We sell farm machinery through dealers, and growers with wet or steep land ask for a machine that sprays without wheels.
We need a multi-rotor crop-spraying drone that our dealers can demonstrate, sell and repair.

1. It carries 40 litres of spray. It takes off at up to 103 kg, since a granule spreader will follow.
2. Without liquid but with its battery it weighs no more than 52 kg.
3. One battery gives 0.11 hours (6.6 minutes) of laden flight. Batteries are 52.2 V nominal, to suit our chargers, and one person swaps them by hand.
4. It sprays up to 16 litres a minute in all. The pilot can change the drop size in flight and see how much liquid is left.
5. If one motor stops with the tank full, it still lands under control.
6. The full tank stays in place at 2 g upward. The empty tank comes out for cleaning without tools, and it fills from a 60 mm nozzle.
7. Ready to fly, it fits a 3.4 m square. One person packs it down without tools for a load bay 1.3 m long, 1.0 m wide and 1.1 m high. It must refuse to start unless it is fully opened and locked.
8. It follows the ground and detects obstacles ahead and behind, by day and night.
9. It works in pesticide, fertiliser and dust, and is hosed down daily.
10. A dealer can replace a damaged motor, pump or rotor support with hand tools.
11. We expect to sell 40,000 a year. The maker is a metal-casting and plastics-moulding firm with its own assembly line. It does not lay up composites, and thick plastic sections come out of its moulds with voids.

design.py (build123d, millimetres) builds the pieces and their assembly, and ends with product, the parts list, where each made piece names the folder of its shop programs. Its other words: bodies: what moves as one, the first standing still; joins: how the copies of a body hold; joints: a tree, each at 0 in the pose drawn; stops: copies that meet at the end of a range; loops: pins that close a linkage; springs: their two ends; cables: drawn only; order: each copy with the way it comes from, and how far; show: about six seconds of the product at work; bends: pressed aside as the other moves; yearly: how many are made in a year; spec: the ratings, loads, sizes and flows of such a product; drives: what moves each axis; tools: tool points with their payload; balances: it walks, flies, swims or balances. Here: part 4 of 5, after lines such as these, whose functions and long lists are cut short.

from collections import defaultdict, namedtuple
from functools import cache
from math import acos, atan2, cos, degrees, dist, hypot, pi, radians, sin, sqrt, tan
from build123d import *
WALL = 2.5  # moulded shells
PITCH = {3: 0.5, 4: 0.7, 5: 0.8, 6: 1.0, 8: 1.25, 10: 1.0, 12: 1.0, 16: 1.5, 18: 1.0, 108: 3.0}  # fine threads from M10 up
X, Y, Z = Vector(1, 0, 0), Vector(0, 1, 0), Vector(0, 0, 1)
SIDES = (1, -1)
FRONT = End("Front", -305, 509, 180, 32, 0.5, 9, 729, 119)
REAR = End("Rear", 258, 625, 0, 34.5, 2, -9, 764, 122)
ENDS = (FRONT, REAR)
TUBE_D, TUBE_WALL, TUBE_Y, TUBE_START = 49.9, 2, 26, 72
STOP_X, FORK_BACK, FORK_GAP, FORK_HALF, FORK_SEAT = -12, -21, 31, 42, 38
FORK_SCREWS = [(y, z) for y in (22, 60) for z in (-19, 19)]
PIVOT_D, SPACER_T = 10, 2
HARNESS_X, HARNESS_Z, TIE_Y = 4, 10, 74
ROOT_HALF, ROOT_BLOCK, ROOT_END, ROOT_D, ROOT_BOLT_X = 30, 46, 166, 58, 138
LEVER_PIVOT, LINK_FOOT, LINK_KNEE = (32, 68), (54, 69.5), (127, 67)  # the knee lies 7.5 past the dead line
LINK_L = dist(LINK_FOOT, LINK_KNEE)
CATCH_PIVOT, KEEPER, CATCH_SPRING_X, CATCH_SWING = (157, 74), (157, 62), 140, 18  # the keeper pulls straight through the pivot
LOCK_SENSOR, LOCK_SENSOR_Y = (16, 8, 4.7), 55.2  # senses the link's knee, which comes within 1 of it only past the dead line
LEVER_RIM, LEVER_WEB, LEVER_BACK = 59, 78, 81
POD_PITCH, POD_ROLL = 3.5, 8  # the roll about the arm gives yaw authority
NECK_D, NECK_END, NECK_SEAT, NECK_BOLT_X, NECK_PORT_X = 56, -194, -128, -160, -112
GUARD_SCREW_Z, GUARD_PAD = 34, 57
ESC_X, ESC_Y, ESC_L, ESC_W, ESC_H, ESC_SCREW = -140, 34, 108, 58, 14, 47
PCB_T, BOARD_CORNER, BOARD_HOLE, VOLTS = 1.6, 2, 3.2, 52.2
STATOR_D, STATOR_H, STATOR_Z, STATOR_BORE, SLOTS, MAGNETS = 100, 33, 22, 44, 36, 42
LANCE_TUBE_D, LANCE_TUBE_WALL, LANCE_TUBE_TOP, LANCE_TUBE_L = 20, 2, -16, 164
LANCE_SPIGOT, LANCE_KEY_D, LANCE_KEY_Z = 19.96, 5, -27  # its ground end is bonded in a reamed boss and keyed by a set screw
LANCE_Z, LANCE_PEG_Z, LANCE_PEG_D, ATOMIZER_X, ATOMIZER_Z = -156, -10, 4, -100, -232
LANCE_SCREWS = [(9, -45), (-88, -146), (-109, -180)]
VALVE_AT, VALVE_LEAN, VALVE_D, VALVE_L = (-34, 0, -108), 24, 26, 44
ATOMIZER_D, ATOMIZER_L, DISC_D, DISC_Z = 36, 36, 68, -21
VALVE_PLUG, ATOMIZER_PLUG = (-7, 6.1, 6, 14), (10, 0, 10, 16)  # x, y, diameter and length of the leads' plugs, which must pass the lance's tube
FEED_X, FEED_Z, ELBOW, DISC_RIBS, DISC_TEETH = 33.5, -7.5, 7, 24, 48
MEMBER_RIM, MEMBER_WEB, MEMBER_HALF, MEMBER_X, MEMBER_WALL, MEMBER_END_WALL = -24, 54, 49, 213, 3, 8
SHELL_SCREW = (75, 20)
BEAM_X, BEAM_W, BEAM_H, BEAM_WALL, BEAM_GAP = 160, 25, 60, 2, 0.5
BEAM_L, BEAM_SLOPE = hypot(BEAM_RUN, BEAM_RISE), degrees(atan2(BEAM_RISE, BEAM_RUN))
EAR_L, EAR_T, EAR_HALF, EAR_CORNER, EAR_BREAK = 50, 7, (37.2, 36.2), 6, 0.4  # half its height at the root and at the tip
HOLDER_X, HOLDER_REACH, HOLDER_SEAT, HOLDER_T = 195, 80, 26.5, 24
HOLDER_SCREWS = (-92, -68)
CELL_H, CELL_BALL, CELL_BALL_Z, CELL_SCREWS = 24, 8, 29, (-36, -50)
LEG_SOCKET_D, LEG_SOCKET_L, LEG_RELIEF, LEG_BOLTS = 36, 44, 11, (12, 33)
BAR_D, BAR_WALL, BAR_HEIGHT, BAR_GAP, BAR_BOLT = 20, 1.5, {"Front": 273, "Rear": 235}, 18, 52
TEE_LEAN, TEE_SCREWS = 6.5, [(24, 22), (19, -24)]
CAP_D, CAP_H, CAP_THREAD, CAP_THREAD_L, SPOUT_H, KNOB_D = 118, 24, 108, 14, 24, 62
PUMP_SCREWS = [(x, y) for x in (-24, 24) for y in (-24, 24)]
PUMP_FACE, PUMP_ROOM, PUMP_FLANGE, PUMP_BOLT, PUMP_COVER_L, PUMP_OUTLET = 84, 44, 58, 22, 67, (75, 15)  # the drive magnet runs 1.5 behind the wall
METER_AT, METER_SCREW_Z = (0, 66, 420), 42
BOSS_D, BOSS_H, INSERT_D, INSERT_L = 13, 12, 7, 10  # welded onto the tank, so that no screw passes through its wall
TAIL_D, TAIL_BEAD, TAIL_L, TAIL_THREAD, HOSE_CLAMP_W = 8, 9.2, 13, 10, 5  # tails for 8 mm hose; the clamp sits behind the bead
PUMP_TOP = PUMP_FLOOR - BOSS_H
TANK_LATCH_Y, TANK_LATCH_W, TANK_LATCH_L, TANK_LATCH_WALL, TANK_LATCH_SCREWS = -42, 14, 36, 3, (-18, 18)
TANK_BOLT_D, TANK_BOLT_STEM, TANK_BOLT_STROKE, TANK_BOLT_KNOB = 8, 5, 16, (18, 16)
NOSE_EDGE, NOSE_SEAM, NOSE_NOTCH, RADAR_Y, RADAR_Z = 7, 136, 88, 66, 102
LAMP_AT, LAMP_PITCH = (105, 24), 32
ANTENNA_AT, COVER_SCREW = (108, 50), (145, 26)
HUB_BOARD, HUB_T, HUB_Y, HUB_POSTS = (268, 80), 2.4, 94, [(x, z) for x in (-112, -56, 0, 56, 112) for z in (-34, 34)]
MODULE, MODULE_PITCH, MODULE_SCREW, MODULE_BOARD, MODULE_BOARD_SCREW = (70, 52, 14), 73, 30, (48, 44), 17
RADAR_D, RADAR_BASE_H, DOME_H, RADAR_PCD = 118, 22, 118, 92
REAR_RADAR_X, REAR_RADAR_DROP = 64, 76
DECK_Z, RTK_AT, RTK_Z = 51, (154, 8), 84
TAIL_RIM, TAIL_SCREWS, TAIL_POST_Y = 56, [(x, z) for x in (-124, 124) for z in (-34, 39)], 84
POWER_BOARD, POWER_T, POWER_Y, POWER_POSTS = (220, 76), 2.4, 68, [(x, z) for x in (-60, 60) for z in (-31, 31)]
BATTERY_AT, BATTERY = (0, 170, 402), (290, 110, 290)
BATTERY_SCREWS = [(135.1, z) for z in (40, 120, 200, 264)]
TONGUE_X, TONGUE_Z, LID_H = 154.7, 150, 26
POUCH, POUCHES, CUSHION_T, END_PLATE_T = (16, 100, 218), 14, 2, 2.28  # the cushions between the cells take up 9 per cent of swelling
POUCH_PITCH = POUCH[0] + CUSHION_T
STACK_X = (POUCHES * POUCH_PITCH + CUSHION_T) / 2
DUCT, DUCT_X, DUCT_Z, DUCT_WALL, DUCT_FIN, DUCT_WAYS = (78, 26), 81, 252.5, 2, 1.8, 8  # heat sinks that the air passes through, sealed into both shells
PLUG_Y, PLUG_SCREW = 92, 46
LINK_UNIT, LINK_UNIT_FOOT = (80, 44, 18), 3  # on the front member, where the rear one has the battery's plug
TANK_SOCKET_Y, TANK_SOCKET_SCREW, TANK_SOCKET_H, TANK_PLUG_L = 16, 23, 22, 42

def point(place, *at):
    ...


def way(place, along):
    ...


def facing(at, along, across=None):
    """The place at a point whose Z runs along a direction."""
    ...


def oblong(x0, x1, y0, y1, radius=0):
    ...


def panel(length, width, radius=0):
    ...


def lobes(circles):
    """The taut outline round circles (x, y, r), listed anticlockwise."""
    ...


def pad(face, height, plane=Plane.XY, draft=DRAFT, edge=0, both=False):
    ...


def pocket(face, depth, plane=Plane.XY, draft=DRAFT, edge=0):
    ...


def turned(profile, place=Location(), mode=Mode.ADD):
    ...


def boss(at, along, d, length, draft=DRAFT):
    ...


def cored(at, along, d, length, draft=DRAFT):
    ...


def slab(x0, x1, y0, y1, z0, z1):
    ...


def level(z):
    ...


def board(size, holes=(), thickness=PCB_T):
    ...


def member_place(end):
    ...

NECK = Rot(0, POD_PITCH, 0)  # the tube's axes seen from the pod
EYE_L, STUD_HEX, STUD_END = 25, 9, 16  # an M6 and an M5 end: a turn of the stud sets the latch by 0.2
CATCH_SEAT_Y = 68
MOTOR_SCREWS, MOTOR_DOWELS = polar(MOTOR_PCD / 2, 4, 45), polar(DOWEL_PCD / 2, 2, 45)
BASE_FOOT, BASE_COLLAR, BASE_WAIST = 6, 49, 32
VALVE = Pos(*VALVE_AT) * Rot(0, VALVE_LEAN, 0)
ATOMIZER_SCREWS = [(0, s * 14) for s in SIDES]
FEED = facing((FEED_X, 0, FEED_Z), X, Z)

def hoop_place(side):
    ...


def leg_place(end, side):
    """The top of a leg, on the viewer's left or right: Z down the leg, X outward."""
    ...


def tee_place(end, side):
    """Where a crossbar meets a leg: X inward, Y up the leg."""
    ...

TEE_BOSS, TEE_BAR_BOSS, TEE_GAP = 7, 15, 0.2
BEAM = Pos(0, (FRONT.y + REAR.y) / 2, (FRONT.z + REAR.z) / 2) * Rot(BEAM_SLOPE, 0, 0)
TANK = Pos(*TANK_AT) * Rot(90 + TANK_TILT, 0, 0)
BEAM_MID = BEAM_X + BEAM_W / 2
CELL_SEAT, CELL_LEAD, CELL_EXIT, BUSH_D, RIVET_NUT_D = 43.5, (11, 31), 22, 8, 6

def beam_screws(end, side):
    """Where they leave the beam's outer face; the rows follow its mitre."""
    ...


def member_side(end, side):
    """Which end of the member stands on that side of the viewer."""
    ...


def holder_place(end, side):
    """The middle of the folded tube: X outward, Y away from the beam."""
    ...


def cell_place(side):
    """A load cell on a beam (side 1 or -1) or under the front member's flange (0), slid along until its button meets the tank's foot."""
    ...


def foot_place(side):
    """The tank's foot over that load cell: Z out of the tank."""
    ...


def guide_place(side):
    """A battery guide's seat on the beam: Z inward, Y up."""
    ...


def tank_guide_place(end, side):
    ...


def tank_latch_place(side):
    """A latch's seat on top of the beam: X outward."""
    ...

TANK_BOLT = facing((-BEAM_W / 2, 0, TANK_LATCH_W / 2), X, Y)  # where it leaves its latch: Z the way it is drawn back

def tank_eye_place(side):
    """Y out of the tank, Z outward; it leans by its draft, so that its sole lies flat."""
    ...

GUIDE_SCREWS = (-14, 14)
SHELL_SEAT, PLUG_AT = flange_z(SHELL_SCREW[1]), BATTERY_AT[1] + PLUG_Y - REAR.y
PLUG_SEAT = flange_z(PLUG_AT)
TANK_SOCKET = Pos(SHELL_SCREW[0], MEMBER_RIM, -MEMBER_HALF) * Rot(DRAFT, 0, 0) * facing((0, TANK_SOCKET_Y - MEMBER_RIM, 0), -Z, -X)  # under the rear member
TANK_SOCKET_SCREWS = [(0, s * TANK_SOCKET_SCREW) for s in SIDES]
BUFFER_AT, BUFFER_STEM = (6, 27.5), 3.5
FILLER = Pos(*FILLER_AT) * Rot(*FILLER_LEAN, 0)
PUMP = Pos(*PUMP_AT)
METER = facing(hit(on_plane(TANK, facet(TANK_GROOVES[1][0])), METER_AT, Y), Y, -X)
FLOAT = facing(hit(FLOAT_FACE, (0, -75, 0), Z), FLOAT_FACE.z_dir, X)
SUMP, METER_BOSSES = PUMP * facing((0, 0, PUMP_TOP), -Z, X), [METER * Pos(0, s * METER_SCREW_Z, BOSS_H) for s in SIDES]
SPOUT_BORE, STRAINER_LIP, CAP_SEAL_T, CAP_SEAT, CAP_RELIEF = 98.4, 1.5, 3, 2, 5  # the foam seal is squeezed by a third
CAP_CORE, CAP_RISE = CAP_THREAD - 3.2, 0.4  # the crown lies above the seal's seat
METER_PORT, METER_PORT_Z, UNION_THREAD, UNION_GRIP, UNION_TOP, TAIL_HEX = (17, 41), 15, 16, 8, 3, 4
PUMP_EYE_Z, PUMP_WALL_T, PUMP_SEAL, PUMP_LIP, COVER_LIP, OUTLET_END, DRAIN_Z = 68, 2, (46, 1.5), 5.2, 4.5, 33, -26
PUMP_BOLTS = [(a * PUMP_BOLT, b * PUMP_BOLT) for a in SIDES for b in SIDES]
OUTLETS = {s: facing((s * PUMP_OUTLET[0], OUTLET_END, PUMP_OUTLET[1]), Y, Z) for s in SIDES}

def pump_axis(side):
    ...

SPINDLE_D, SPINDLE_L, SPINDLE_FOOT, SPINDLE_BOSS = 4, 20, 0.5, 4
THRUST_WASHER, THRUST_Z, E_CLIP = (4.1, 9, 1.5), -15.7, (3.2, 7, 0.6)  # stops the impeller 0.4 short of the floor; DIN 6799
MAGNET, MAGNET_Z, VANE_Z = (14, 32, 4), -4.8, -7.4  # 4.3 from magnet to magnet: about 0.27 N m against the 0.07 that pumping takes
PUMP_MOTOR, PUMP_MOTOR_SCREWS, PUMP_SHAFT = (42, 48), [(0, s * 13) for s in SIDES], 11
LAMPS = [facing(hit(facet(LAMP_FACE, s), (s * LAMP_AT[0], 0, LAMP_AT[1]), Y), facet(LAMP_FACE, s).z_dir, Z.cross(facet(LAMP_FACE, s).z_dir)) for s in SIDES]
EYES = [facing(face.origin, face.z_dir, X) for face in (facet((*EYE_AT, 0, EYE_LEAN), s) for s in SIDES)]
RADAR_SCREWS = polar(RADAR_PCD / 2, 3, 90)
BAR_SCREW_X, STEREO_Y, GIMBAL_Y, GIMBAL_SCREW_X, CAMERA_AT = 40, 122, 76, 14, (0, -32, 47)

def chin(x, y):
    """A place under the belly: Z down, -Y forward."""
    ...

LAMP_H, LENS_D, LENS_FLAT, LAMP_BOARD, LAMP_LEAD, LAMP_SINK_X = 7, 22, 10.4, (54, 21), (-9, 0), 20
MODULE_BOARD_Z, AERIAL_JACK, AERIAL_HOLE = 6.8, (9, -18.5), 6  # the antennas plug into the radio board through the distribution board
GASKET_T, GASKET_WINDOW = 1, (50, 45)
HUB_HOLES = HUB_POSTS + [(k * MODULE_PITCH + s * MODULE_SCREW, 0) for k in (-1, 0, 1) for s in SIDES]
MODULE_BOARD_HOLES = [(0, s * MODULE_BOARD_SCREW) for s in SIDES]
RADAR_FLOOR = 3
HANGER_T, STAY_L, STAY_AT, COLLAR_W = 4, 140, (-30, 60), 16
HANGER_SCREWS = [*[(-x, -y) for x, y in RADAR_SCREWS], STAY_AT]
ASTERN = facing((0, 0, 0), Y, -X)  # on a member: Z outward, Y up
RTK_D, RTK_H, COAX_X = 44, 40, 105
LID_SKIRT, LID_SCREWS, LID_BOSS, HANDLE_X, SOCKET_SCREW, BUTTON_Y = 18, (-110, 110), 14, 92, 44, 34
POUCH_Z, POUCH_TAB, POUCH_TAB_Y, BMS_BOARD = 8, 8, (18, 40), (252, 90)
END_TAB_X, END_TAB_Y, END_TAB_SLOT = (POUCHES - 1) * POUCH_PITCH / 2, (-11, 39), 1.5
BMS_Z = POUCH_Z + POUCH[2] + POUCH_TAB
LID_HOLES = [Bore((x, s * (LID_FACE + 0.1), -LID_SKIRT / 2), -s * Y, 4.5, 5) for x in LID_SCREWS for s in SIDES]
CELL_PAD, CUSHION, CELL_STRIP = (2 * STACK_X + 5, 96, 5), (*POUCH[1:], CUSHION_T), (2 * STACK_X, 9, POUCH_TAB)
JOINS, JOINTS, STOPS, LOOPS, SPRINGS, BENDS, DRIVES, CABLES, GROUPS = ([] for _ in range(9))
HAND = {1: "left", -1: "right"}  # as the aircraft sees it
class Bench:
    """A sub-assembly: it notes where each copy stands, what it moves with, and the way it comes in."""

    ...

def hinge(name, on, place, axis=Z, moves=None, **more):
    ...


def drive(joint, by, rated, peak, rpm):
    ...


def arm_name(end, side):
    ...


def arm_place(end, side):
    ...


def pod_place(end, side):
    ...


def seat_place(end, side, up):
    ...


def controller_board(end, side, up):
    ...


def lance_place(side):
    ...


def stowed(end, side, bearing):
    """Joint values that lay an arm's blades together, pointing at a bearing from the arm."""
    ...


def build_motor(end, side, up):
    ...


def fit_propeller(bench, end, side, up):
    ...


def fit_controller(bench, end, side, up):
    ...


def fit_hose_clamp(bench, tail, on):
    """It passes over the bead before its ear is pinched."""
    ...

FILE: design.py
def fit_lance(bench, side, mount):
    place, disc = lance_place(side), f"{HAND[side]} atomizer"
    foot = place * Pos(ATOMIZER_X, 0, ATOMIZER_Z)
    tube = bench.fit("Lance tube", pod_place(REAR, side) * Pos(0, 0, LANCE_TUBE_TOP - LANCE_TUBE_L), -Z, 145, glue=mount)
    bench.fit("Set screw M5x8", pod_place(REAR, side) * facing((LANCE_TUBE_D / 2 - LANCE_TUBE_WALL + 8, 0, LANCE_KEY_Z), X))
    head = Bench(disc, bench.body)
    motor = head.unit([("Atomizer motor", foot, None), ("Atomizer rotor", foot, disc)])
    head.fit("Spray shroud", foot, -Z)
    elbow = head.fit("Hose elbow", foot * FEED, travel=15)
    fit_hose_clamp(head, foot * FEED * facing((ELBOW, 0, ELBOW), X, Z), elbow)
    head.screws("Button screw M3x8", foot, ATOMIZER_SCREWS, -WALL, -Z)
    head.fit("Spray disc", foot * Pos(0, 0, DISC_Z), -Z, body=disc)
    head.screws("Button screw M3x8", foot, [(0, 0)], DISC_Z - 2, -Z, body=disc)
    lance = Bench(f"{HAND[side]} lance", bench.body)
    shell = lance.fit("Lance shell", place)
    stopcock = Bench(f"{HAND[side]} valve", bench.body)
    valve = stopcock.fit("Spray valve", place * VALVE)
    for s in SIDES:
        fit_hose_clamp(stopcock, place * VALVE * facing((0, 0, s * VALVE_L / 2), s * Z, Y), valve)
    lance.take(stopcock, way(place, Y), 40)
    lance.take(head, way(place, Y), 50)
    bench.take(lance, way(place, -Y), 50)
    lid = bench.fit("Lance lid", place, Y)
    bench.screws("Tapping screw 2.9x9.5", place * Rot(90, 0, 0), LANCE_SCREWS, -3, -Z)
    band = bench.copy("Lance band", place * Pos(0, 0, -17))
    bench.steps.append({"put": [band], "in_place": "opened"})
    JOINS.extend([[band, shell, "clamp"], *([lid, held, "clamp"] for held in (tube, valve, motor[0]))])
    hinge(disc, bench.body, foot)
    drive(disc, motor, 0.27, 0.4, 14000)  # 8 l/min at full speed takes 0.23 N m


def fit_sleeve(bench, pivot):
    bench.fit("Pivot sleeve", pivot * Pos(0, 0, FORK_SEAT), travel=85)
    bench.screws("Washer M6", pivot, [(0, 0)], -FORK_SEAT, -Z, 15)
    bench.screws("Button screw M6x12", pivot, [(0, 0)], -FORK_SEAT - 1.6, -Z, 25)


def cross_bolt(bench, place):
    bench.screws("Socket screw M5x70", place, [(0, 0)], 31, travel=75)
    bench.screws("Lock nut M5", place, [(0, 0)], -31, -Z, 15)


def sleeve_z(end, side):
    """How far the harness runs off the middle of its fork."""
    return -HARNESS_Z * member_side(end, side) * (1 if end.roll > 0 else -1)


def fit_arm(bench, end, side):
    name, place, pod = arm_name(end, side), arm_place(end, side), pod_place(end, side)
    upward = Rot(90 - 90 * member_side(end, side), 0, 0)
    arm = Bench(f"{name} arm", f"{name} arm")
    root = arm.fit("Arm root", place)
    arm.fit("Lock sensor", place * facing((LINK_KNEE[0], LOCK_SENSOR_Y, 0), Y, X), travel=15, glue=root)
    tube = arm.fit(f"{name.capitalize()} arm tube", place * Pos(0, TUBE_Y, 0), X, 110, glue=root)
    arm.fit("Cable grommet", pod * NECK * facing((NECK_BOLT_X + 2.6, 0, 0), X, Y), travel=45, press=tube)
    mount = arm.fit("Motor mount", pod * NECK, X, 80, glue=tube)
    cross_bolt(arm, place * Pos(ROOT_BOLT_X, TUBE_Y, 0) * upward)
    cross_bolt(arm, pod * NECK * Pos(NECK_BOLT_X, 0, 0))
    for up in SIDES:
        for x, y in MOTOR_DOWELS:
            arm.fit("Dowel pin 4x10", seat_place(end, side, up) * Pos(x, y, 0), travel=15, press=mount)
        arm.take(build_motor(end, side, up), way(pod, up * Z), 30)
        arm.screws("Socket screw M5x16", seat_place(end, side, up), MOTOR_SCREWS, BASE_FOOT)
        fit_controller(arm, end, side, up)
    for up in SIDES:
        fit_propeller(arm, end, side, up)
    if end is REAR:
        fit_lance(arm, side, mount)
    for s in SIDES:
        arm.fit(f"Pod guard {HAND[s]}", pod, s * Y, 90)
        arm.screws("Button screw M4x10", pod * facing((0, 0, 0), s * Y, X), [(0, a * GUARD_SCREW_Z) for a in SIDES], GUARD_PAD + WALL)
    for s in SIDES:
        arm.screws("Pivot spacer", place, [(0, 0)], s * (FORK_GAP - SPACER_T), s * Z, 10)

    fork = bench.fit("Hinge fork", place, X)
    bench.screws("Countersunk screw M6x20", place * Plane.YZ.location, FORK_SCREWS, STOP_X, travel=70)
    bench.take(arm, way(place, X), 70)
    fit_sleeve(bench, place * upward)
    tie = bench.fit("Cable tie", place * facing((HARNESS_X, TIE_Y, sleeve_z(end, side)), Y, X), X, 12, press=fork)

    link, foot = Bench(f"{name} link", f"{name} link"), place * facing(LINK_FOOT, Z, Vector(LINK_KNEE) - Vector(LINK_FOOT))
    link.fit("Link stud", foot * facing((LINK_L / 2, 0, 0), X, Y))
    link.fit("Thin nut M6", foot * facing((EYE_L, 0, 0), X, Z), -Z, 20)
    link.fit("Foot eye", foot, -X, 15)
    link.fit("Knee eye", foot * Pos(LINK_L, 0, 0) * Rot(0, 0, 180), -X, 15)
    bench.take(link, way(foot, Y), 25)
    bench.fit("Link pin", place * Pos(*LINK_FOOT, -11), body=arm.body, press=root)
    latch = Bench(f"{name} latch", f"{name} lever")
    lever = latch.fit("Latch lever", place)
    spring = latch.fit("Catch spring", place * facing((CATCH_SPRING_X, CATCH_SEAT_Y, 0), Y), -Z, 25)
    catch = latch.fit("Safety catch", place, -Y, 25, f"{name} catch")
    latch.fit("Catch pin", place * Pos(*CATCH_PIVOT, -10), press=lever)
    bench.take(latch, way(place, Y), 40)
    fit_sleeve(bench, place * Pos(*LEVER_PIVOT) * upward)
    bench.fit("Link pin", place * Pos(*LINK_KNEE, -11), body=latch.body, press=lever)
    keeper = bench.fit("Catch pin", place * Pos(*KEEPER, -10), body=arm.body, press=root)
    bench.fit("Harness sleeve", place * facing((HARNESS_X, 64, sleeve_z(end, side)), Y), travel=30, clamp=tie)

    inward = 180 - 14 * member_side(end, side)
    if end is FRONT:
        first = stowed(FRONT, side, inward) | stowed(REAR, side, 0)
    else:
        first = stowed(FRONT, side, 0) | stowed(REAR, side, inward) | {f"{arm_name(FRONT, side)} catch": CATCH_SWING, f"{arm_name(FRONT, side)} fold": FRONT.fold}
    hinge(f"{name} fold", "frame", place, -Z, arm.body, range=[0, end.fold], after=first | {f"{name} catch": CATCH_SWING}, holds_by=[catch, keeper])
    hinge(f"{name} lever", "frame", place * Pos(*LEVER_PIVOT))
    hinge(f"{name} link", latch.body, place * Pos(*LINK_KNEE))
    hinge(f"{name} catch", latch.body, place * Pos(*CATCH_PIVOT), -Z, range=[0, CATCH_SWING])
    LOOPS.append({"between": [f"{name} link", arm.body], "at": point(place, *LINK_FOOT), "axis": way(place, Z)})
    SPRINGS.append({"copy": spring, "from": [f"{name} catch", point(place, CATCH_SPRING_X, CATCH_SEAT_Y)], "to": [latch.body, point(place, CATCH_SPRING_X, LEVER_WEB)]})
    STOPS.append({"joint": f"{name} fold", "at": 0, "between": [root, fork]})
    STOPS.append({"joint": f"{name} catch", "at": 0, "between": [catch, lever]})


def build_beam(side):
    beam = Bench(f"{HAND[side]} beam")
    box = beam.fit("Side beam", BEAM * Pos(side * BEAM_MID, 0, 0))
    seats = [holder_place(end, side) * facing((x, y, 0), out) for end in ENDS for y in HOLDER_SCREWS for x, out in ((-HOLDER_REACH, X), (-HOLDER_REACH - BEAM_W, -X))]
    seats += [tank_latch_place(side) * Pos(0, y) for y in TANK_LATCH_SCREWS]
    for seat in seats + [guide_place(side) * Pos(0, y) for y in GUIDE_SCREWS] + [cell_place(side) * Pos(0, y) for y in CELL_SCREWS]:
        beam.fit("Rivet nut", seat, travel=12, crimp=box)
    for end, out in zip(ENDS, (-Y, Y)):
        for head in reversed(beam_screws(end, side)):
            sleeve = head * Pos(0, 0, BEAM_WALL - BEAM_W)
            beam.fit("Crush sleeve", sleeve, way(sleeve.inverse() * BEAM, out), 50, glue=box)
    beam.fit("Cable bush", cell_place(side) * Pos(0, CELL_EXIT), press=box)
    return beam


def fit_frame(bench):
    for end in ENDS:
        bench.fit(f"{end.name} member", member_place(end), Y, 60)
        if end is FRONT:
            for s in SIDES:
                bench.take(build_beam(s), s * X, 70)
        for s in SIDES:
            for head in beam_screws(end, s):
                bench.screws("Button screw M8x45", head, [(0, 0)], -BEAM_W - EAR_T, -Z, 50)
                bench.fit("Washer M8", head, travel=20)
                bench.fit("Lock nut M8", head * Pos(0, 0, 1.6), travel=20)
    for s in SIDES:
        for end in ENDS:
            holder = holder_place(end, s)
            hook = bench.fit("Arm holder", holder, X)
            for a in SIDES:
                buffer = bench.fit("Holder buffer", holder * facing((BUFFER_AT[0], a * BUFFER_AT[1], 0), -a * Y), travel=15, snap=hook)
                BENDS.append([buffer, f"{arm_name(end, s).capitalize()} arm tube-1"])
            bench.screws("Button screw M4x10", holder * Plane.YZ.location, [(y, 0) for y in HOLDER_SCREWS], 4 - HOLDER_REACH)
            guide = tank_guide_place(end, s)
            bench.fit("Tank guide", guide)
            bench.screws("Button screw M4x8", guide, [(0, y - sum(HOLDER_SCREWS) / 2) for y in HOLDER_SCREWS], WALL)
        bench.fit("Battery guide", guide_place(s))
        bench.screws("Button screw M4x8", guide_place(s), [(0, y) for y in GUIDE_SCREWS], WALL)
        bench.fit("Load cell", cell_place(s))
        bench.screws("Socket screw M4x30", cell_place(s), [(0, y) for y in CELL_SCREWS], CELL_H)
    bench.fit("Cable bush", member_place(FRONT) * facing((CELL_LEAD[0], MEMBER_WEB, CELL_LEAD[1]), Y), press="Front member-1")
    bench.fit("Load cell", cell_place(0), Y, 60)
    bench.screws("Socket screw M4x30", cell_place(0), [(0, y) for y in CELL_SCREWS], 0, -Z, 35)


def build_radar(name, place):
    radar = Bench(name)
    base = radar.fit("Radar base", place)
    radar.fit("Radar core", place * Pos(0, 0, RADAR_FLOOR))
    radar.fit("Radar dome", place * Pos(0, 0, RADAR_BASE_H), travel=110, glue=base)
    return radar


REAR_RADAR = Pos(REAR_RADAR_X, tee_place(REAR, 1).position.Y, BAR_HEIGHT["Rear"]) * facing((0, 0, 0), -X, -Y) * Pos(0, -REAR_RADAR_DROP, 0)


def fit_landing_gear(bench):
    def fit_tee(end, side, half):
        if half > 0:
            bench.fit("Tee plain half", tee_place(end, side), Z, 25, clamp=hoops[side])
        else:
            bench.fit("Tee tapped half", tee_place(end, side), -Z, 25)

    hoops = {}
    for s in SIDES:
        hoops[s] = bench.fit("Skid hoop", hoop_place(s), s * Z, 60)
        for end in ENDS:
            bench.fit("Leg cap", leg_place(end, s), X, 30)
            bench.screws("Button screw M5x40", leg_place(end, s) * Plane.YZ.location, [(0, z) for z in LEG_BOLTS], LEG_SOCKET_D / 2 + 1, travel=50)
    for end in ENDS:
        tee = tee_place(end, 1)
        bar = Bench(f"{end.name.lower()} crossbar")
        tube = bar.fit(f"{end.name} crossbar", Pos(-tee.position.X, 0, 0) * tee)
        if end is REAR:
            for piece, z in (("Radar hanger", 0), ("Radar stay", STAY_L + HANGER_T)):
                bar.fit(piece, REAR_RADAR * Pos(0, 0, z), travel=300, clamp=tube)
                bar.screws("Socket screw M4x14", REAR_RADAR * Plane.YZ.location, [(REAR_RADAR_DROP + 17, z - COLLAR_W / 2)], 6.58)
            bar.fit("Radar spacer", REAR_RADAR * Pos(*STAY_AT), -X)
            bar.screws("Button screw M4x12", REAR_RADAR, [STAY_AT], STAY_L + HANGER_T)
            bar.take(build_radar("rear radar", REAR_RADAR * Rot(0, 0, 180)), -Z, 60)
            bar.screws("Button screw M4x12", REAR_RADAR, HANGER_SCREWS, -HANGER_T, -Z)
            bar.fit("Radar boot", REAR_RADAR * facing((0, 16, -54), -Z, Y), travel=10, press="Radar hanger-1")
        for s in SIDES:
            fit_tee(end, s, -s)
        bench.take(bar, way(tee, Z), 40)
        for s in SIDES:
            fit_tee(end, s, s)
            bench.screws("Socket screw M4x14", tee_place(end, s), TEE_SCREWS, TEE_BOSS)
            bench.screws("Socket screw M4x30", tee_place(end, s), [(BAR_BOLT, 0)], TEE_BAR_BOSS)


NOSE, TAIL_END = member_place(FRONT), member_place(REAR)
HUB = NOSE * ASTERN * Pos(0, 0, HUB_Y)
HUB_BACK = HUB * Pos(0, 0, PCB_T - HUB_T)  # the face that carries the modules
POWER = TAIL_END * ASTERN * Pos(0, 0, POWER_Y)
LINK = NOSE * Pos(0, PLUG_AT, PLUG_SEAT)
HUB_TRUNK = (124, 8)


def feed_pad(side, up, pole):
    """Where a controller's lead leaves the board on its member; side is the member's."""
    return (8 * up - 78 * side, -9 * up * pole)


def fit_feed_connectors(bench, place, pcb):
    for side in SIDES:
        for up in SIDES:
            bench.fit("Feed connector", place * Pos(*feed_pad(side, up, 0), PCB_T) * Rot(0, 0, 90 - 90 * up), solder=pcb)

def fit_nose(bench):
    hub = Bench("distribution board")
    carrier = hub.fit("Distribution board", HUB_BACK)
    fit_feed_connectors(hub, HUB, carrier)
    for side in SIDES:
        for pole in SIDES:
            hub.fit("Trunk connector", HUB_BACK * facing((side * HUB_TRUNK[0], pole * HUB_TRUNK[1], 0), -Z), solder=carrier)
    for k in (-1, 0, 1):
        hub.fit("Module socket", HUB_BACK * Pos(k * MODULE_PITCH, 0, 0) * Rot(180, 0, 0), solder=carrier)
    for k, kind in zip((-1, 0, 1), ("Spray", "Avionics", "Radio")):
        place = HUB_BACK * Pos(k * MODULE_PITCH, 0, -0.8 * GASKET_T) * Rot(180, 0, 0)
        module = Bench(f"{kind.lower()} module")
        module.fit("Module case", place)
        module.fit(f"{kind} board", place * Pos(0, 0, MODULE_BOARD_Z) * Rot(180, 0, 0))
        module.screws("Button screw M3x6", place, MODULE_BOARD_HOLES, MODULE_BOARD_Z - PCB_T, -Z)
        hub.fit("Module gasket", place * Pos(0, 0, -0.9 * GASKET_T))
        hub.take(module, way(place, Z), 30)
    hub.screws("Button screw M3x8", HUB, HUB_HOLES[len(HUB_POSTS) :], PCB_T)
    bench.take(hub, way(HUB, Z), 40)
    bench.screws("Button screw M3x8", HUB, HUB_POSTS, PCB_T)
    bench.fit("Link unit", LINK)
    bench.screws("Button screw M4x12", LINK, [(s * PLUG_SCREW, 0) for s in SIDES], LINK_UNIT_FOOT + 2)

    cowl = Bench("nose cowl")
    cowl.fit("Nose cowl", NOSE)
    radar = NOSE * Pos(0, RADAR_Y, RADAR_Z)
    cowl.take(build_radar("front radar", radar), Z, 20)
    cowl.screws("Button screw M4x12", radar, RADAR_SCREWS, -WALL, -Z)
    for eye in EYES:
        cowl.fit("Stereo camera", NOSE * eye)
        cowl.screws("Thin nut M12", NOSE * eye, [(0, 0)], -WALL, -Z, 20)

    belly = Bench("nose belly")
    belly.fit("Nose belly", NOSE)
    for s in SIDES:
        belly.fit("Link antenna", seat := NOSE * chin(s * ANTENNA_AT[0], ANTENNA_AT[1]))
        belly.screws("Thin nut M8", seat, [(0, 0)], -WALL, -Z, 15)
    belly.fit("Stereo bar", NOSE * chin(0, STEREO_Y))
    belly.screws("Button screw M3x8", NOSE * chin(0, STEREO_Y), [(s * BAR_SCREW_X, 0) for s in SIDES], -WALL, -Z)
    yoke = NOSE * chin(0, GIMBAL_Y)
    gimbal = belly.unit([("Gimbal yoke", yoke, None), ("Pilot camera", yoke * Pos(*CAMERA_AT), "camera tilt")], Y + Z)
    belly.screws("Button screw M3x8", yoke, [(s * GIMBAL_SCREW_X, 0) for s in SIDES], -WALL, -Z)
    hinge("camera tilt", "frame", yoke * Pos(*CAMERA_AT), -X, range=[0, 90])
    drive("camera tilt", gimbal, 0.03, 0.06, 15)

    for up, shell in zip(SIDES, (cowl, belly)):
        bench.take(shell, up * Z, 90)
        bench.screws("Button screw M4x10", NOSE, [(s * SHELL_SCREW[0], SHELL_SCREW[1]) for s in SIDES], up * (SHELL_SEAT + WALL), up * Z, 70)
    cover = Bench("front cover")
    cover.fit("Front cover", NOSE)
    for lamp in (NOSE * place for place in LAMPS):
        bezel = cover.fit("Lamp bezel", lamp)
        for s in SIDES:
            cover.fit("Lamp lens", lamp * Pos(s * LAMP_PITCH / 2, 0, LAMP_H - 2), glue=bezel)
        lamps = cover.fit("Lamp board", lamp * Pos(0, 0, -WALL - PCB_T), -Z)
        for s in SIDES:
            cover.fit("Lamp heat sink", lamp * facing((s * LAMP_SINK_X, 0, -WALL - PCB_T), -Z, X), glue=lamps)
        cover.screws("Tapping screw 2.9x9.5", lamp, [(0, 0)], -WALL - PCB_T, -Z)
    bench.take(cover, way(NOSE, Y), 60)
    bench.screws("Button screw M4x10", HUB, [(s * COVER_SCREW[0], COVER_SCREW[1]) for s in SIDES], WALL, travel=70)


def fit_tail(bench):
    bench.fit("Tail apron", TAIL_END * ASTERN * Pos(0, 0, MEMBER_WEB), glue="Rear member-1")
    bench.fit("Tank socket", TAIL_END * TANK_SOCKET)
    bench.screws("Button screw M4x10", TAIL_END * TANK_SOCKET, TANK_SOCKET_SCREWS, 3)
    power = Bench("power board")
    fit_feed_connectors(power, POWER, power.fit("Power board", POWER * Pos(0, 0, PCB_T - POWER_T)))
    bench.take(power, way(POWER, Z), 40)
    bench.screws("Button screw M3x8", POWER, POWER_POSTS, PCB_T)
    bench.fit("Battery plug", plug := TAIL_END * Pos(0, PLUG_AT, PLUG_SEAT))
    bench.screws("Button screw M4x12", plug, [(s * PLUG_SCREW, 0) for s in SIDES], 5)
    deck = Bench("tail deck")
    deck.fit("Tail deck", TAIL_END)
    for s in SIDES:
        deck.fit("Satellite antenna", seat := TAIL_END * Pos(s * RTK_AT[0], RTK_AT[1], RTK_Z))
        deck.screws("Thin nut M8", seat, [(0, 0)], -WALL, -Z, 15)
    bench.take(deck, Z, 50)
    bench.screws("Button screw M4x10", TAIL_END, [(s * SHELL_SCREW[0], SHELL_SCREW[1]) for s in SIDES], SHELL_SEAT + WALL)
    bench.fit("Tail cover", TAIL_END * ASTERN, travel=60)
    bench.screws("Button screw M4x10", TAIL_END * ASTERN, TAIL_SCREWS, TAIL_POST_Y + WALL, travel=60)


def fit_tank_latch(bench, side):
    seat, joint = tank_latch_place(side), f"{HAND[side]} tank bolt"
    latch, bolt = bench.unit([("Tank latch", seat, None), ("Tank bolt", seat * TANK_BOLT, joint)])
    bench.screws("Button screw M4x8", seat, [(0, y) for y in TANK_LATCH_SCREWS], TANK_LATCH_WALL)
    JOINTS.append({"name": joint, "type": "slide", "on": "frame", "moves": joint, "at": (seat * TANK_BOLT).position, "axis": way(seat, X), "range": [0, TANK_BOLT_STROKE], "holds_by": [latch, bolt]})
    STOPS.extend({"joint": joint, "at": at, "between": [bolt, latch]} for at in (0, TANK_BOLT_STROKE))
    return bolt


def fit_tank(bench):
    drawn_back = {fit_tank_latch(bench, s): s * TANK_BOLT_STROKE * X for s in SIDES}
    pumps = Bench("pumps")
    pumps.fit("Pump body", PUMP)
    pumps.fit("Drain plug", PUMP * facing((0, 0, DRAIN_Z), -Z))
    for s in SIDES:
        face, joint = PUMP * pump_axis(s) * Pos(0, 0, PUMP_FACE), f"{HAND[s]} pump"
        wet = Bench(f"{joint} wall")
        spindle = wet.fit("Pump spindle", face * Pos(0, 0, SPINDLE_FOOT - SPINDLE_L))
        wet.fit("Pump wall", face, overmould=spindle)
        wet.fit("Pump seal", face * Pos(0, 0, -0.6), -Z)
        wheel = Bench(f"{joint} impeller", joint)
        impeller = wheel.fit("Impeller", face)
        follower = wheel.fit("Impeller magnet", face * Pos(0, 0, MAGNET_Z), glue=impeller)
        wet.take(wheel, way(face, -Z), 25)
        wet.fit("Thrust washer", face * Pos(0, 0, THRUST_Z), -Z, 10)
        wet.fit("Spindle clip", face * Pos(0, 0, THRUST_Z - E_CLIP[2]), -X, 10, snap=spindle)
        pumps.take(wet, way(face, Z), 30)
        seat = face * Pos(0, 0, PUMP_WALL_T + PUMP_COVER_L - WALL - PUMP_MOTOR[1])
        dry = Bench(f"{joint} motor")
        motor = dry.unit([("Pump motor", seat, None), ("Pump rotor", seat, joint)])
        dry.fit("Drive magnet", seat * Pos(0, 0, -PUMP_SHAFT), -Z, body=joint, magnet=follower)  # through the pump's wall; the two turn as one body
        dry.screws("Button screw M3x8", seat, [(0, 0)], -PUMP_SHAFT - 2, -Z, body=joint)
        dry.fit("Pump cover", face * Pos(0, 0, PUMP_WALL_T), travel=70)
        dry.screws("Button screw M3x8", face, PUMP_MOTOR_SCREWS, PUMP_WALL_T + PUMP_COVER_L)
        pumps.take(dry, way(face, Z), 20)
        pumps.screws("Tapping screw 2.9x13", face, PUMP_BOLTS, PUMP_WALL_T + COVER_LIP)
        fit_hose_clamp(pumps, PUMP * OUTLETS[s] * Pos(0, 0, TAIL_HEX), pumps.fit("Hose tail", PUMP * OUTLETS[s], travel=15))
        hinge(joint, "frame", face)
        drive(joint, motor, 0.1, 0.2, 9000)
    pumps.fit("Sump seal", PUMP * Pos(0, 0, PUMP_TOP - 0.8))

    tank = Bench("tank")
    shell = tank.fit("Tank", TANK)
    for k, (piece, seat, spots) in enumerate([("Sump flange", SUMP, PUMP_SCREWS), *(("Tank boss", seat, [(0, 0)]) for seat in METER_BOSSES)], 1):
        fitting = Bench(f"tank fitting {k}")
        inserts = fitting.screws("Tank insert", seat, spots)
        moulding = fitting.fit(piece, seat, -Z, weld=shell)
        JOINS.extend([moulding, insert, "overmould"] for insert in inserts)
        tank.take(fitting, way(seat, Z), 15)
    for k, side in enumerate((1, -1, 0), 1):
        tank.fit("Tank foot", foot_place(side), travel=10, weld=shell, rests=f"Load cell-{k}")
    for s in SIDES:
        tank.fit("Tank eye", tank_eye_place(s), Y, 10, weld=shell)  # hot-plate welded, in a jig that sets its slot from the three cups within 0.3
    spout = tank.fit("Filler spout", FILLER, travel=20, weld=shell)
    grommet = tank.fit("Switch grommet", FLOAT, travel=15, snap=shell)
    tank.fit("Empty switch", FLOAT, travel=55, snap=grommet)
    tank.take(pumps, -Z, 30)
    tank.screws("Button screw M4x10", PUMP, PUMP_SCREWS, PUMP_TOP - 4.08, -Z)
    tank.fit("Flow meter", METER)
    tank.screws("Button screw M4x10", METER, [(0, s * METER_SCREW_Z) for s in SIDES], BOSS_H + 3)
    for x, s in ((a * METER_PORT[0], s) for a in SIDES for s in SIDES):
        port = METER * facing((x, s * METER_PORT[1], METER_PORT_Z), s * Y, Z)
        fit_hose_clamp(tank, port * Pos(0, 0, UNION_TOP), tank.fit("Hose union", port, travel=15))
    tank.fit("Strainer", FILLER * Pos(0, 0, WALL - SPOUT_H), travel=85, rests=spout)
    cap = Bench("filler cap", "filler cap")
    lid = cap.fit("Filler cap", FILLER)
    seal = cap.fit("Cap seal", FILLER * Pos(0, 0, (CAP_SEAT - CAP_SEAL_T) / 2), -Z, press=lid)
    JOINTS.append({"name": cap.body, "type": "screw", "on": "frame", "moves": cap.body, "at": FILLER.position, "axis": way(FILLER, Z), "pitch": PITCH[CAP_THREAD],
                   "range": [0, 1620], "comes_out": True, "holds_by": [seal, spout]})
    STOPS.append({"joint": cap.body, "at": 0, "between": [lid, spout]})
    cap.fit("Vent knob", FILLER * Pos(0, 0, CAP_SEAT + CAP_RISE + WALL))
    cap.screws("Thin nut M8", FILLER, [(0, 0)], CAP_SEAT + CAP_RISE, -Z)
    tank.take(cap, way(FILLER, Z), 40)
    bench.take(tank, Z, 520)
    bench.steps[-1] = {"put": ["@tank"], "path": [20 * Z, 88 * Y + 50 * Z, 480 * Z], "aside": drawn_back}  # the bolts are parked, and the pumps pass between the guides
    bench.fit("Tank plug", TAIL_END * TANK_SOCKET * Pos(0, 0, TANK_SOCKET_H), travel=20, snap="Tank socket-1")  # this plug, two hose unions and the two bolts free the tank


PACK = Pos(*BATTERY_AT)
PACK_TOP = PACK * Pos(0, 0, BATTERY[2])
BMS = PACK * Pos(0, 0, BMS_Z)


def fit_battery(bench):
    stack = Bench("cell stack")
    foam = stack.fit("Cell pad", PACK * Pos(0, 0, POUCH_Z - CELL_PAD[2]))
    middle, cells = PACK * facing((0, 0, POUCH_Z + POUCH[2] / 2), X, Y), []
    last = stack.fit("End plate", middle * Pos(0, 0, -STACK_X - END_PLATE_T), Y, glue=foam)
    for k in range(POUCHES + 1):
        last = stack.fit("Cell cushion", middle * Pos(0, 0, k * POUCH_PITCH - STACK_X), Y + Z, glue=last)
        if k < POUCHES:
            cells.append(last := stack.fit("Pouch cell", PACK * Pos(k * POUCH_PITCH - END_TAB_X, 0, POUCH_Z), X + Z, glue=last))
    stack.fit("End plate", middle * Pos(0, 0, STACK_X), Y + Z, glue=last)
    for s in SIDES:
        stack.fit("Cell strip", BMS * Pos(0, s * (POUCH[1] - CELL_STRIP[1]) / 2, -POUCH_TAB), glue=cells[POUCHES // 2])
    manager = stack.fit("Battery board", BMS)
    JOINS.extend([manager, cell, "solder"] for cell in cells)
    sinks = []
    for turn in (0, 180):
        filler = stack.fit("Gap filler", BMS * Rot(0, 0, turn) * Pos(0, 0, PCB_T), glue=manager)
        sinks.append(stack.fit("Battery heat sink", PACK * Rot(0, 0, turn) * facing((DUCT_X, 0, DUCT_Z), -Y, X), Y, glue=filler))
    lid = Bench("battery lid")
    lid.fit("Battery lid", PACK_TOP)
    lid.fit("Battery handle", PACK_TOP * Pos(0, 0, LID_H))
    lid.screws("Handle washer", PACK_TOP, [(s * HANDLE_X, 0) for s in SIDES], LID_H - WALL, -Z)
    lid.screws("Tapping screw 4.2x13", PACK_TOP, [(s * HANDLE_X, 0) for s in SIDES], LID_H - WALL - 2, -Z)
    lid.fit("Power button", PACK_TOP * Pos(0, BUTTON_Y, LID_H))
    lid.screws("Thin nut M12", PACK_TOP, [(0, BUTTON_Y)], LID_H - WALL, -Z)
    lid.fit("Battery socket", PACK_TOP * Pos(0, PLUG_Y, 2), -Z, snap="Battery plug-1")
    lid.screws("Button screw M3x8", PACK_TOP, [(s * SOCKET_SCREW, PLUG_Y) for s in SIDES], LID_H)
    pack = Bench("battery")
    shell = pack.fit("Battery shell", PACK, glue=foam)
    pack.take(stack, -Y, 70)
    other = pack.fit("Battery shell", PACK * Rot(0, 0, 180), Y, 70, glue=shell)
    JOINS.extend([sink, half, "glue"] for sink in sinks for half in (shell, other))  # a bead of sealant, as in the seam
    for turn in (0, 180):
        pack.screws("Tapping screw 2.9x9.5", PACK * Rot(0, 0, turn) * Rot(90, 0, 0), BATTERY_SCREWS, -3, -Z, 70)
        pack.fit("Battery bumper", PACK * Rot(0, 0, turn) * Pos(BATTERY[0] / 2, 0, 0), -Z, glue=shell)
    pack.take(lid, Z, 40)
    for hole in LID_HOLES:
        pack.fit("Tapping screw 4.2x16", PACK_TOP * facing(hole.at, -hole.along))
    bench.take(pack, Z, 400)  # down the guides onto their ledges, until it latches on the plug


LINE = Bench("aircraft")
fit_frame(LINE)
fit_landing_gear(LINE)
for end in ENDS:
    for side in SIDES:
        fit_arm(LINE, end, side)
fit_nose(LINE)
fit_tail(LINE)
fit_tank(LINE)
fit_battery(LINE)


# ---------------------------------------------------------------- wiring and hoses

BEND = 3.6  # diameters
BATTERY_LEAD, TRUNK_LEAD, FEED_LEAD, PHASE_LEAD, LOOM, SIGNAL, COAX = 11, 9, 6.3, 4, 5, 3, 2  # 35, 25, 10 and 6 mm2; multicore; coaxial
BATTERY_HOLE, TRUNK_HOLE, FEED_HOLE = 8.2, 7, 4.4
MAIN_HOSE, ARM_HOSE, BRANCH_HOSE = 12, 10, 9  # bores 8, 7 and 6.5: 8 l/min a side takes 1.2 of the pump's 1.6 bar
RED, DARK, HOSE = "#a8251c rubber", "black rubber", "#b9bcb8 plastic"
POLES = {1: RED, -1: DARK}
SPIRAL_R, SPIRAL_TURNS, SPIRAL_LEAD, HOSE_WAY = 16.5, 3, 35, (-8.5, -13)
FEED_PLUG_H, SEALED_H, PUMP_PLUG_H, TERMINAL_H = 10, 12, 17, 6  # over their boards: power plugs, sealed sockets, the pumps' plug, and screw terminals with their ring lugs
LANCE_LEADS, SENSOR_LEAD = {1: SIGNAL, -1: PHASE_LEAD}, 2  # to the valve and to the atomizer; to a lock sensor

# Pads and sockets, in their boards' own axes.
ESC_FEED, ESC_SIGNAL, ESC_PHASES = {1: (28, -7), -1: (28, 2)}, (19.5, -2), [(-28.5, 21.3), (-7, 21.3), (14.5, 21.3)]
POWER_TRUNK, POWER_BATTERY, BMS_LEADS, BMS_BUTTON, BMS_DATA = (100, 8), [(7.5, 2), (22.5, 2)], [(18, 0), (34, 0)], (0, 8), (0, -24)
HUB_SOCKETS = {"radar": (16, 32), "lock": (70, 32), "lamp": (90, 32), "bar": (-16, -32), "gimbal": (18, -32), "link": (-34, 32), "loom": (124, -24), "cell": (122, 23), "front cell": (-14, 33.5)}
POWER_SOCKETS = {"loom": (100, -26), "pumps": (-82, -29), "gauges": (-40, -29), "radar": (0, -30), "lock": (78, 29), "battery": (-33, 28)}


def cable(d, finish, *stretches):
    """Each stretch is a body, a place, and points in that place's axes: corners, which are rounded, or points followed by their heading."""
    corners = [(body, point(place, *p[:3]), way(place, p[3:]).normalized() if p[3:] else None) for body, place, *points in stretches for p in points]
    legs = [(b[1] - a[1]).normalized() for a, b in zip(corners, corners[1:])]
    through = [[*corners[0][:2], legs[0]]]
    for (body, corner, heading), before, after in zip(corners[1:], legs, legs[1:]):
        if heading is not None:
            through.append([body, corner, heading])
            continue
        half = radians(before.get_angle(after)) / 2
        lead = d * max(BEND * tan(half), 1)
        middle = [[body, corner + (after - before).normalized() * lead * tan(half / 2), (before + after).normalized()]] if half > 0.3 else []
        through += [[body, corner - before * lead, before], *middle, [body, corner + after * lead, after]]
    CABLES.append({"d": d, "finish": finish, "through": [*through, [*corners[-1][:2], legs[-1]]]})


def fixed(place, *points, side=1):
    """A stretch on the frame; side -1 is its mirror image."""
    return ("frame", place, *[tuple(v * (side if k % 3 == 0 else 1) for k, v in enumerate(p)) for p in points])


def landing(board, at, height, side=1, plug=SEALED_H):
    """Comes down onto a socket or pad."""
    return fixed(board, (*at, height), (*at, PCB_T + plug if height > 0 else -plug), side=side)


def reverse(stretch):
    return (*stretch[:2], *stretch[:1:-1])


def signal_socket(side, up):
    return (-54 * side, -19 * up)


def feeder_board(size, holes, trunk, thickness):
    """With the plated holes that the heavy leads or their connectors are soldered into."""
    with BuildPart() as pcb:
        add(board(size, holes, thickness))
        for side in SIDES:
            for pole in POLES:
                cored((side * trunk[0], pole * trunk[1], 0), Z, TRUNK_HOLE, thickness, 0)
                for up in SIDES:
                    cored(feed_pad(side, up, pole), Z, FEED_HOLE, thickness, 0)
    return pcb.part


def aerial_hole(side):
    return (MODULE_PITCH + side * AERIAL_JACK[0], AERIAL_JACK[1])


def make_distribution_board():
    with BuildPart() as pcb:
        add(feeder_board(HUB_BOARD, HUB_HOLES, HUB_TRUNK, HUB_T))
        for side in SIDES:
            cored(aerial_hole(side), Z, AERIAL_HOLE, HUB_T, 0)
    return pcb.part


def battery_slots(leads, thickness):
    (x0, y), (x1, _) = leads
    for pole in POLES:
        pocket(lobes([(pole * x0, y, BATTERY_HOLE / 2), (pole * x1, y, BATTERY_HOLE / 2)]), thickness, draft=0)


def make_power_board():
    with BuildPart() as pcb:
        add(feeder_board(POWER_BOARD, POWER_POSTS, POWER_TRUNK, POWER_T))
        battery_slots(POWER_BATTERY, POWER_T)
    return pcb.part


def make_battery_board():
    with BuildPart() as pcb:
        add(board(BMS_BOARD))
        battery_slots(BMS_LEADS, PCB_T)
        for s in SIDES:
            pocket(lobes([(s * END_TAB_X, y, END_TAB_SLOT / 2) for y in END_TAB_Y]), PCB_T, draft=0)
    return pcb.part


def along_arm(end, side, y, z):
    """From the root to the neck, past the cross bolts at y and z off the tube's axis. A loose spiral between them pays out the 55 mm that folding takes."""
    flip, body = member_side(end, side), f"{arm_name(end, side)} arm"
    start, stop = ROOT_END + SPIRAL_LEAD, end.reach + NECK_END - SPIRAL_LEAD
    sweep = 2 * pi * SPIRAL_TURNS - radians(flip * (POD_ROLL + end.roll))
    spiral = []
    for k in range(4 * SPIRAL_TURNS + 1):
        share = k / (4 * SPIRAL_TURNS)
        turn = atan2(flip * z, flip * y) + share * sweep
        u, v = SPIRAL_R * cos(turn), SPIRAL_R * sin(turn)
        spiral.append((start + share * (stop - start), TUBE_Y + u, v, *(((stop - start) / sweep, -v, u) if 0 < share < 1 else X)))
    return (body, arm_place(end, side), (ROOT_END, TUBE_Y + flip * y, flip * z, *X), *spiral), (body, pod_place(end, side) * NECK, (NECK_END, y, z, *X))


def make_cable_grommet():
    """Grips each lead behind the neck's cross bolt, so that no pull reaches the controllers. The finished leads are laid in through its slits"""
    ways = [(7 * up, up * y, FEED_LEAD) for up in SIDES for _, y in ESC_FEED.values()] + [(14 * up, up * ESC_SIGNAL[1], SIGNAL) for up in SIDES]
    with BuildPart() as grommet:
        boss((0, 0, 0), Z, TUBE_D - 2 * TUBE_WALL + 0.8, 8, 2)
        for y, z, d in [*ways, (*HOSE_WAY, ARM_HOSE), *((*lance_way(s), d) for s, d in LANCE_LEADS.items())]:
            cored((y, z, 8), -Z, d, 8)
            pocket(Rot(0, 0, degrees(atan2(z, y))) * oblong(hypot(y, z), TUBE_D / 2, -0.5, 0.5), -8, level(8))
    return grommet.part


def lance_way(which):
    return (8 + 3 * which, 9.5)


def make_feed_connector():
    """Socket and plug, mated."""
    with BuildPart() as pair:
        pad(panel(10, 28, 4), FEED_PLUG_H, draft=0, edge=1)
        add(slab(5, 6.5, -3, 3, 3, FEED_PLUG_H - 2))
        for pole in POLES:
            boss((0, feed_pad(1, 1, pole)[1], 0), -Z, FEED_HOLE - 0.3, POWER_T, 0)
    return pair.part


def make_trunk_connector():
    """Pin and latching socket, mated."""
    with BuildPart() as pair:
        turned([(0, -POWER_T), (TRUNK_HOLE / 2 - 0.15, -POWER_T), (TRUNK_HOLE / 2 - 0.15, 0), (6.5, 0), (6.5, SEALED_H, 1.5), (0, SEALED_H)])
    return pair.part


def into_arm(end, side, y, z):
    """From under the hood through the sleeve, round the hinge and down the tube."""
    flip = member_side(end, side)
    x, height = HARNESS_X + 0.55 * flip * y, sleeve_z(end, side) + 0.8 * flip * z
    hinge_bend = (f"{arm_name(end, side)} arm", arm_place(end, side), (x, TUBE_Y + flip * y, height), (TUBE_START, TUBE_Y + flip * y, flip * (z + 3)))
    return fixed(arm_place(end, side), (x, 135 if end is FRONT else 112, height)), hinge_bend, *along_arm(end, side, y, z)


def wire_rotor(end, side, up):
    body, flip, source = f"{arm_name(end, side)} arm", member_side(end, side), HUB if end is FRONT else POWER
    pcb, floor = controller_board(end, side, up), ESC_Y + ESC_H - WALL
    for pole, (x, y) in ESC_FEED.items():
        start = landing(source, feed_pad(flip, up, pole), 45 + 2.5 * up * flip, plug=FEED_PLUG_H)
        cable(FEED_LEAD, POLES[pole], reverse(start), *into_arm(end, side, 7 * up, up * y), (body, pcb, (x, y, floor - 7), (x, y, PCB_T + TERMINAL_H)))
    x, y = ESC_SIGNAL
    start = landing(source, signal_socket(flip, up), 30 + 3 * up * flip)
    cable(SIGNAL, DARK, reverse(start), *into_arm(end, side, 14 * up, up * y), (body, pcb, (x, y, floor - 14), (x, y, PCB_T + 5)))
    for k, (x, y) in enumerate(ESC_PHASES):
        coil = seat_place(end, side, up) * Rot(0, 0, 170 - 10 * k)
        cable(PHASE_LEAD, DARK, (body, pcb, (x, y, PCB_T + TERMINAL_H), (x + 14, 12 + 4.5 * k, 17), (70 - 2 * k, 12 + 4.5 * k, 17)), (body, coil, (61, 0, 6), (45, 0, STATOR_Z - 3)))


def wire_lock(end, side):
    """Along the root, under the link's foot, and out through the harness sleeve."""
    flip, arm, y = member_side(end, side), arm_place(end, side), LOCK_SENSOR_Y + 3
    x, z = HARNESS_X + 5, sleeve_z(end, side) + 7.5 * flip
    source, sockets = (HUB, HUB_SOCKETS) if end is FRONT else (POWER, POWER_SOCKETS)
    cable(SENSOR_LEAD, DARK, (f"{arm_name(end, side)} arm", arm, (LINK_KNEE[0] - LOCK_SENSOR[0] / 2, y, 0), (36, y, 0), (22, 44, z), (x, 44, z)),
          fixed(arm, (x, 128 if end is FRONT else 106, z)), landing(source, sockets["lock"], 26, -flip))


def wire_lance(side):
    body, arm, pod, lance = f"{arm_name(REAR, side)} arm", arm_place(REAR, side), pod_place(REAR, side), lance_place(side)
    port, valve, elbow = (-METER_PORT[0], METER_PORT[1] + UNION_TOP + TAIL_L, METER_PORT_Z), lance * VALVE, ATOMIZER_X + FEED_X + ELBOW
    turn, knee = ((x - VALVE_AT[0]) / tan(radians(VALVE_LEAN)) + VALVE_AT[2] for x in (0, elbow))
    outlet = point(OUTLETS[1], 0, 0, TAIL_HEX + TAIL_L)
    cable(MAIN_HOSE, HOSE, fixed(PUMP, outlet, (*(outlet + 2 * Y), *Y), (PUMP_OUTLET[0] - 8, 88, 44, -0.4, 0.3, 1), side=side),
          fixed(METER, (port[0], -port[1] - 5, port[2], *Y), (port[0], -port[1], port[2]), side=side))
    cable(ARM_HOSE, HOSE, fixed(METER, port, (port[0], 72, port[2]), side=side), fixed(Pos(), (30, 105.5, 538), (196, 105.5, 540), (218, 300, 486), side=side),
          fixed(arm, (8, 95, -92 * side), (8, 95, side * HOSE_WAY[1])), (body, arm, (8, TUBE_Y + HOSE_WAY[0], side * HOSE_WAY[1]), (ROOT_BOLT_X - 15, TUBE_Y + side * HOSE_WAY[0], side * HOSE_WAY[1], *X)), *along_arm(REAR, side, *HOSE_WAY),
          (body, pod * NECK, (NECK_PORT_X, *HOSE_WAY)), (body, pod, (-52, -3, 14), (2.3, 0, 18)), (body, lance, (2.3, 0, turn + 2.5)), (body, valve, (0, 0, VALVE_L / 2 + TAIL_L)))
    cable(BRANCH_HOSE, HOSE, (body, valve, (0, 0, -VALVE_L / 2 - TAIL_L)), (body, lance, (elbow, 0, knee), (elbow, 0, ATOMIZER_Z + FEED_Z + ELBOW + TAIL_L)))
    ends = {1: [(body, valve, (*VALVE_PLUG[:2], VALVE_L / 2 + VALVE_PLUG[3]))],
            -1: [(body, valve, (-15.4, 0, 34), (-15.4, 0, -56)), (body, lance, (ATOMIZER_X + ATOMIZER_PLUG[0], ATOMIZER_PLUG[1], ATOMIZER_Z + ATOMIZER_L + ATOMIZER_PLUG[3]))]}
    for s, last in ends.items():
        y, z = lance_way(s)
        cable(LANCE_LEADS[s], DARK, reverse(landing(POWER, lance_socket(side, s), 54 + 2 * s)), fixed(POWER, (-108, 7 + 2 * s, 42 + 2 * s), side=side), *into_arm(REAR, side, y, z),
              (body, pod * NECK, (NECK_PORT_X, y, z)), (body, pod, (-40, y, 4), (-4.9, 2 * s, 0)), (body, lance, (-4.9, 2 * s, turn + 5)), *last)


def lance_socket(side, which):
    """For the valve (1) or the atomizer (-1)."""
    return (-side * (30 + 8 * which), 2 * which - 17)


def along_beam(side, u, w, swerve=0):
    """Forward through a beam, u outward and w upward of its middle; a thin lead swerves up or down past the rivet nuts."""
    rear = [(BEAM_MID + u, BEAM_L / 2 + 10, w)] + [(BEAM_MID + u, BEAM_L / 2 - 60, w), (BEAM_MID + u, BEAM_L / 2 - 110, swerve)] * bool(swerve)
    return fixed(BEAM, *rear, *[(x, -y, z) for x, y, z in rear[::-1]], side=side)


def wire_trunk(side):
    for pole, finish in POLES.items():
        lying = PCB_T + TRUNK_LEAD / 2
        cable(TRUNK_LEAD, finish, fixed(POWER, (POWER_TRUNK[0], pole * POWER_TRUNK[1], lying), (128, pole * 6, lying), side=-side), along_beam(side, -0.8, 4.7 * pole - 0.2),
              landing(HUB_BACK, (HUB_TRUNK[0], pole * HUB_TRUNK[1]), -22, side))
    x, y = POWER_SOCKETS["loom"]
    cable(LOOM, DARK, fixed(POWER, (x + 3, y, PCB_T + SEALED_H), (134, -17, 14), side=-side), along_beam(side, 6.5, -7.5, -21), fixed(HUB, (141, -15, -44), side=side), landing(HUB_BACK, HUB_SOCKETS["loom"], -22, side))
    mast = fixed(TAIL_END, (*RTK_AT, RTK_Z - 9), (*RTK_AT, 55), (COAX_X, 36, 55), (COAX_X, 66, 55), (112, 78, 22), (138, 72, 18), side=side)
    x, y = aerial_hole(side)
    round_board = fixed(HUB, (147, -6, -44), (142, -38, -4), (120, -46, 16), side=side), fixed(HUB, (x, -46, 16), (x, y, 16), (x, y, PCB_T))
    cable(COAX, "#b98a63 plastic", mast, along_beam(side, 5, 0, 20), *round_board)
    cable(SIGNAL, DARK, fixed(cell_place(side), (0, 9, 12), (0, CELL_EXIT, 12), (0, CELL_EXIT, -12), (0, -70, -12)), fixed(BEAM, (BEAM_MID - 2, -130, 22), (BEAM_MID + 6, 70 - BEAM_L / 2, 8), (BEAM_MID + 6, -BEAM_L / 2 - 10, 8), side=side),
          fixed(HUB, (140, 16, -44), side=side), landing(HUB_BACK, HUB_SOCKETS["cell"], -20, side))
    for (x, y), (u, v) in zip(POWER_BATTERY, BMS_LEADS):
        height, lying = PLUG_SEAT + 12.5, PCB_T + BATTERY_LEAD / 2
        cable(BATTERY_LEAD, POLES[side], fixed(POWER, (x, height, PLUG_AT + 13 - POWER_Y), (x, height, 30), (x, y - 2, lying), side=side))
        cable(BATTERY_LEAD, POLES[side], fixed(BMS, (u, v, PCB_T), side=-side), fixed(PACK_TOP, (u, v, 12), (u, PLUG_Y - 14, 12), side=-side))

def wire_battery():
    x, height = POWER_SOCKETS["battery"][0], PLUG_SEAT + 12.5
    cable(SIGNAL, DARK, fixed(PACK_TOP, (0, BUTTON_Y, LID_H - 18), (0, BUTTON_Y, -10)), landing(BMS, BMS_BUTTON, 20, plug=5))
    cable(SIGNAL, DARK, fixed(PACK_TOP, (9, PLUG_Y - 14, 6), (9, BMS_DATA[1], 6)), landing(BMS, BMS_DATA, 20, plug=5))
    cable(SIGNAL, DARK, fixed(POWER, (x, height, PLUG_AT + 13 - POWER_Y), (x, height, 28)), landing(POWER, POWER_SOCKETS["battery"], 28))


def wire_nose():
    def over(socket, z):
        return fixed(HUB, (HUB_SOCKETS[socket][0], z, 26)), landing(HUB, HUB_SOCKETS[socket], 26)

    def into_link(x, reach):
        return fixed(LINK, *[(x, y, LINK_UNIT_FOOT + LINK_UNIT[2] / 2) for y in (reach - PLUG_AT, LINK_UNIT[1] / 2)])

    def up_the_web(x):
        return fixed(NOSE, (x, MEMBER_WEB + 9, -56)), into_link(x, MEMBER_WEB + 9)

    cable(SIGNAL, DARK, fixed(NOSE, (0, RADAR_Y, RADAR_Z + RADAR_FLOOR), (0, RADAR_Y, 56)), *over("radar", 56))
    cable(SIGNAL, DARK, reverse(into_link(18, 70)), *over("link", 56))
    cable(SIGNAL, DARK, fixed(NOSE * chin(0, GIMBAL_Y), (0, -1.5, 0), (0, -1.5, -26)), *over("gimbal", -56))
    cable(COAX, DARK, fixed(NOSE * chin(0, GIMBAL_Y), (0, 2, 0), (0, 2, -12)), *up_the_web(-10))
    cable(SIGNAL, DARK, fixed(NOSE * chin(0, STEREO_Y), (0, 0, 0), (0, 0, -14)), landing(HUB, HUB_SOCKETS["bar"], 28))
    cable(SIGNAL, DARK, fixed(cell_place(0), (-6, -58, 12)), fixed(NOSE, *[(CELL_LEAD[0], MEMBER_WEB + y, CELL_LEAD[1]) for y in (-14, 6)]), landing(HUB_BACK, HUB_SOCKETS["front cell"], -18))
    for s, eye, lamp in zip(SIDES, EYES, LAMPS):
        cable(SIGNAL, DARK, fixed(NOSE * eye, (0, 0, -16), (0, 0, -27)), into_link(s * 34, 44))
        cable(SIGNAL, DARK, fixed(NOSE * lamp, (*LAMP_LEAD, -WALL - PCB_T), (*LAMP_LEAD, -20)), landing(HUB, HUB_SOCKETS["lamp"], 22, -s))
        cable(COAX, "#2f7fc1 plastic", fixed(NOSE * chin(s * ANTENNA_AT[0], ANTENNA_AT[1]), (0, 0, -9), (0, 0, -26)), *up_the_web(s * 26))
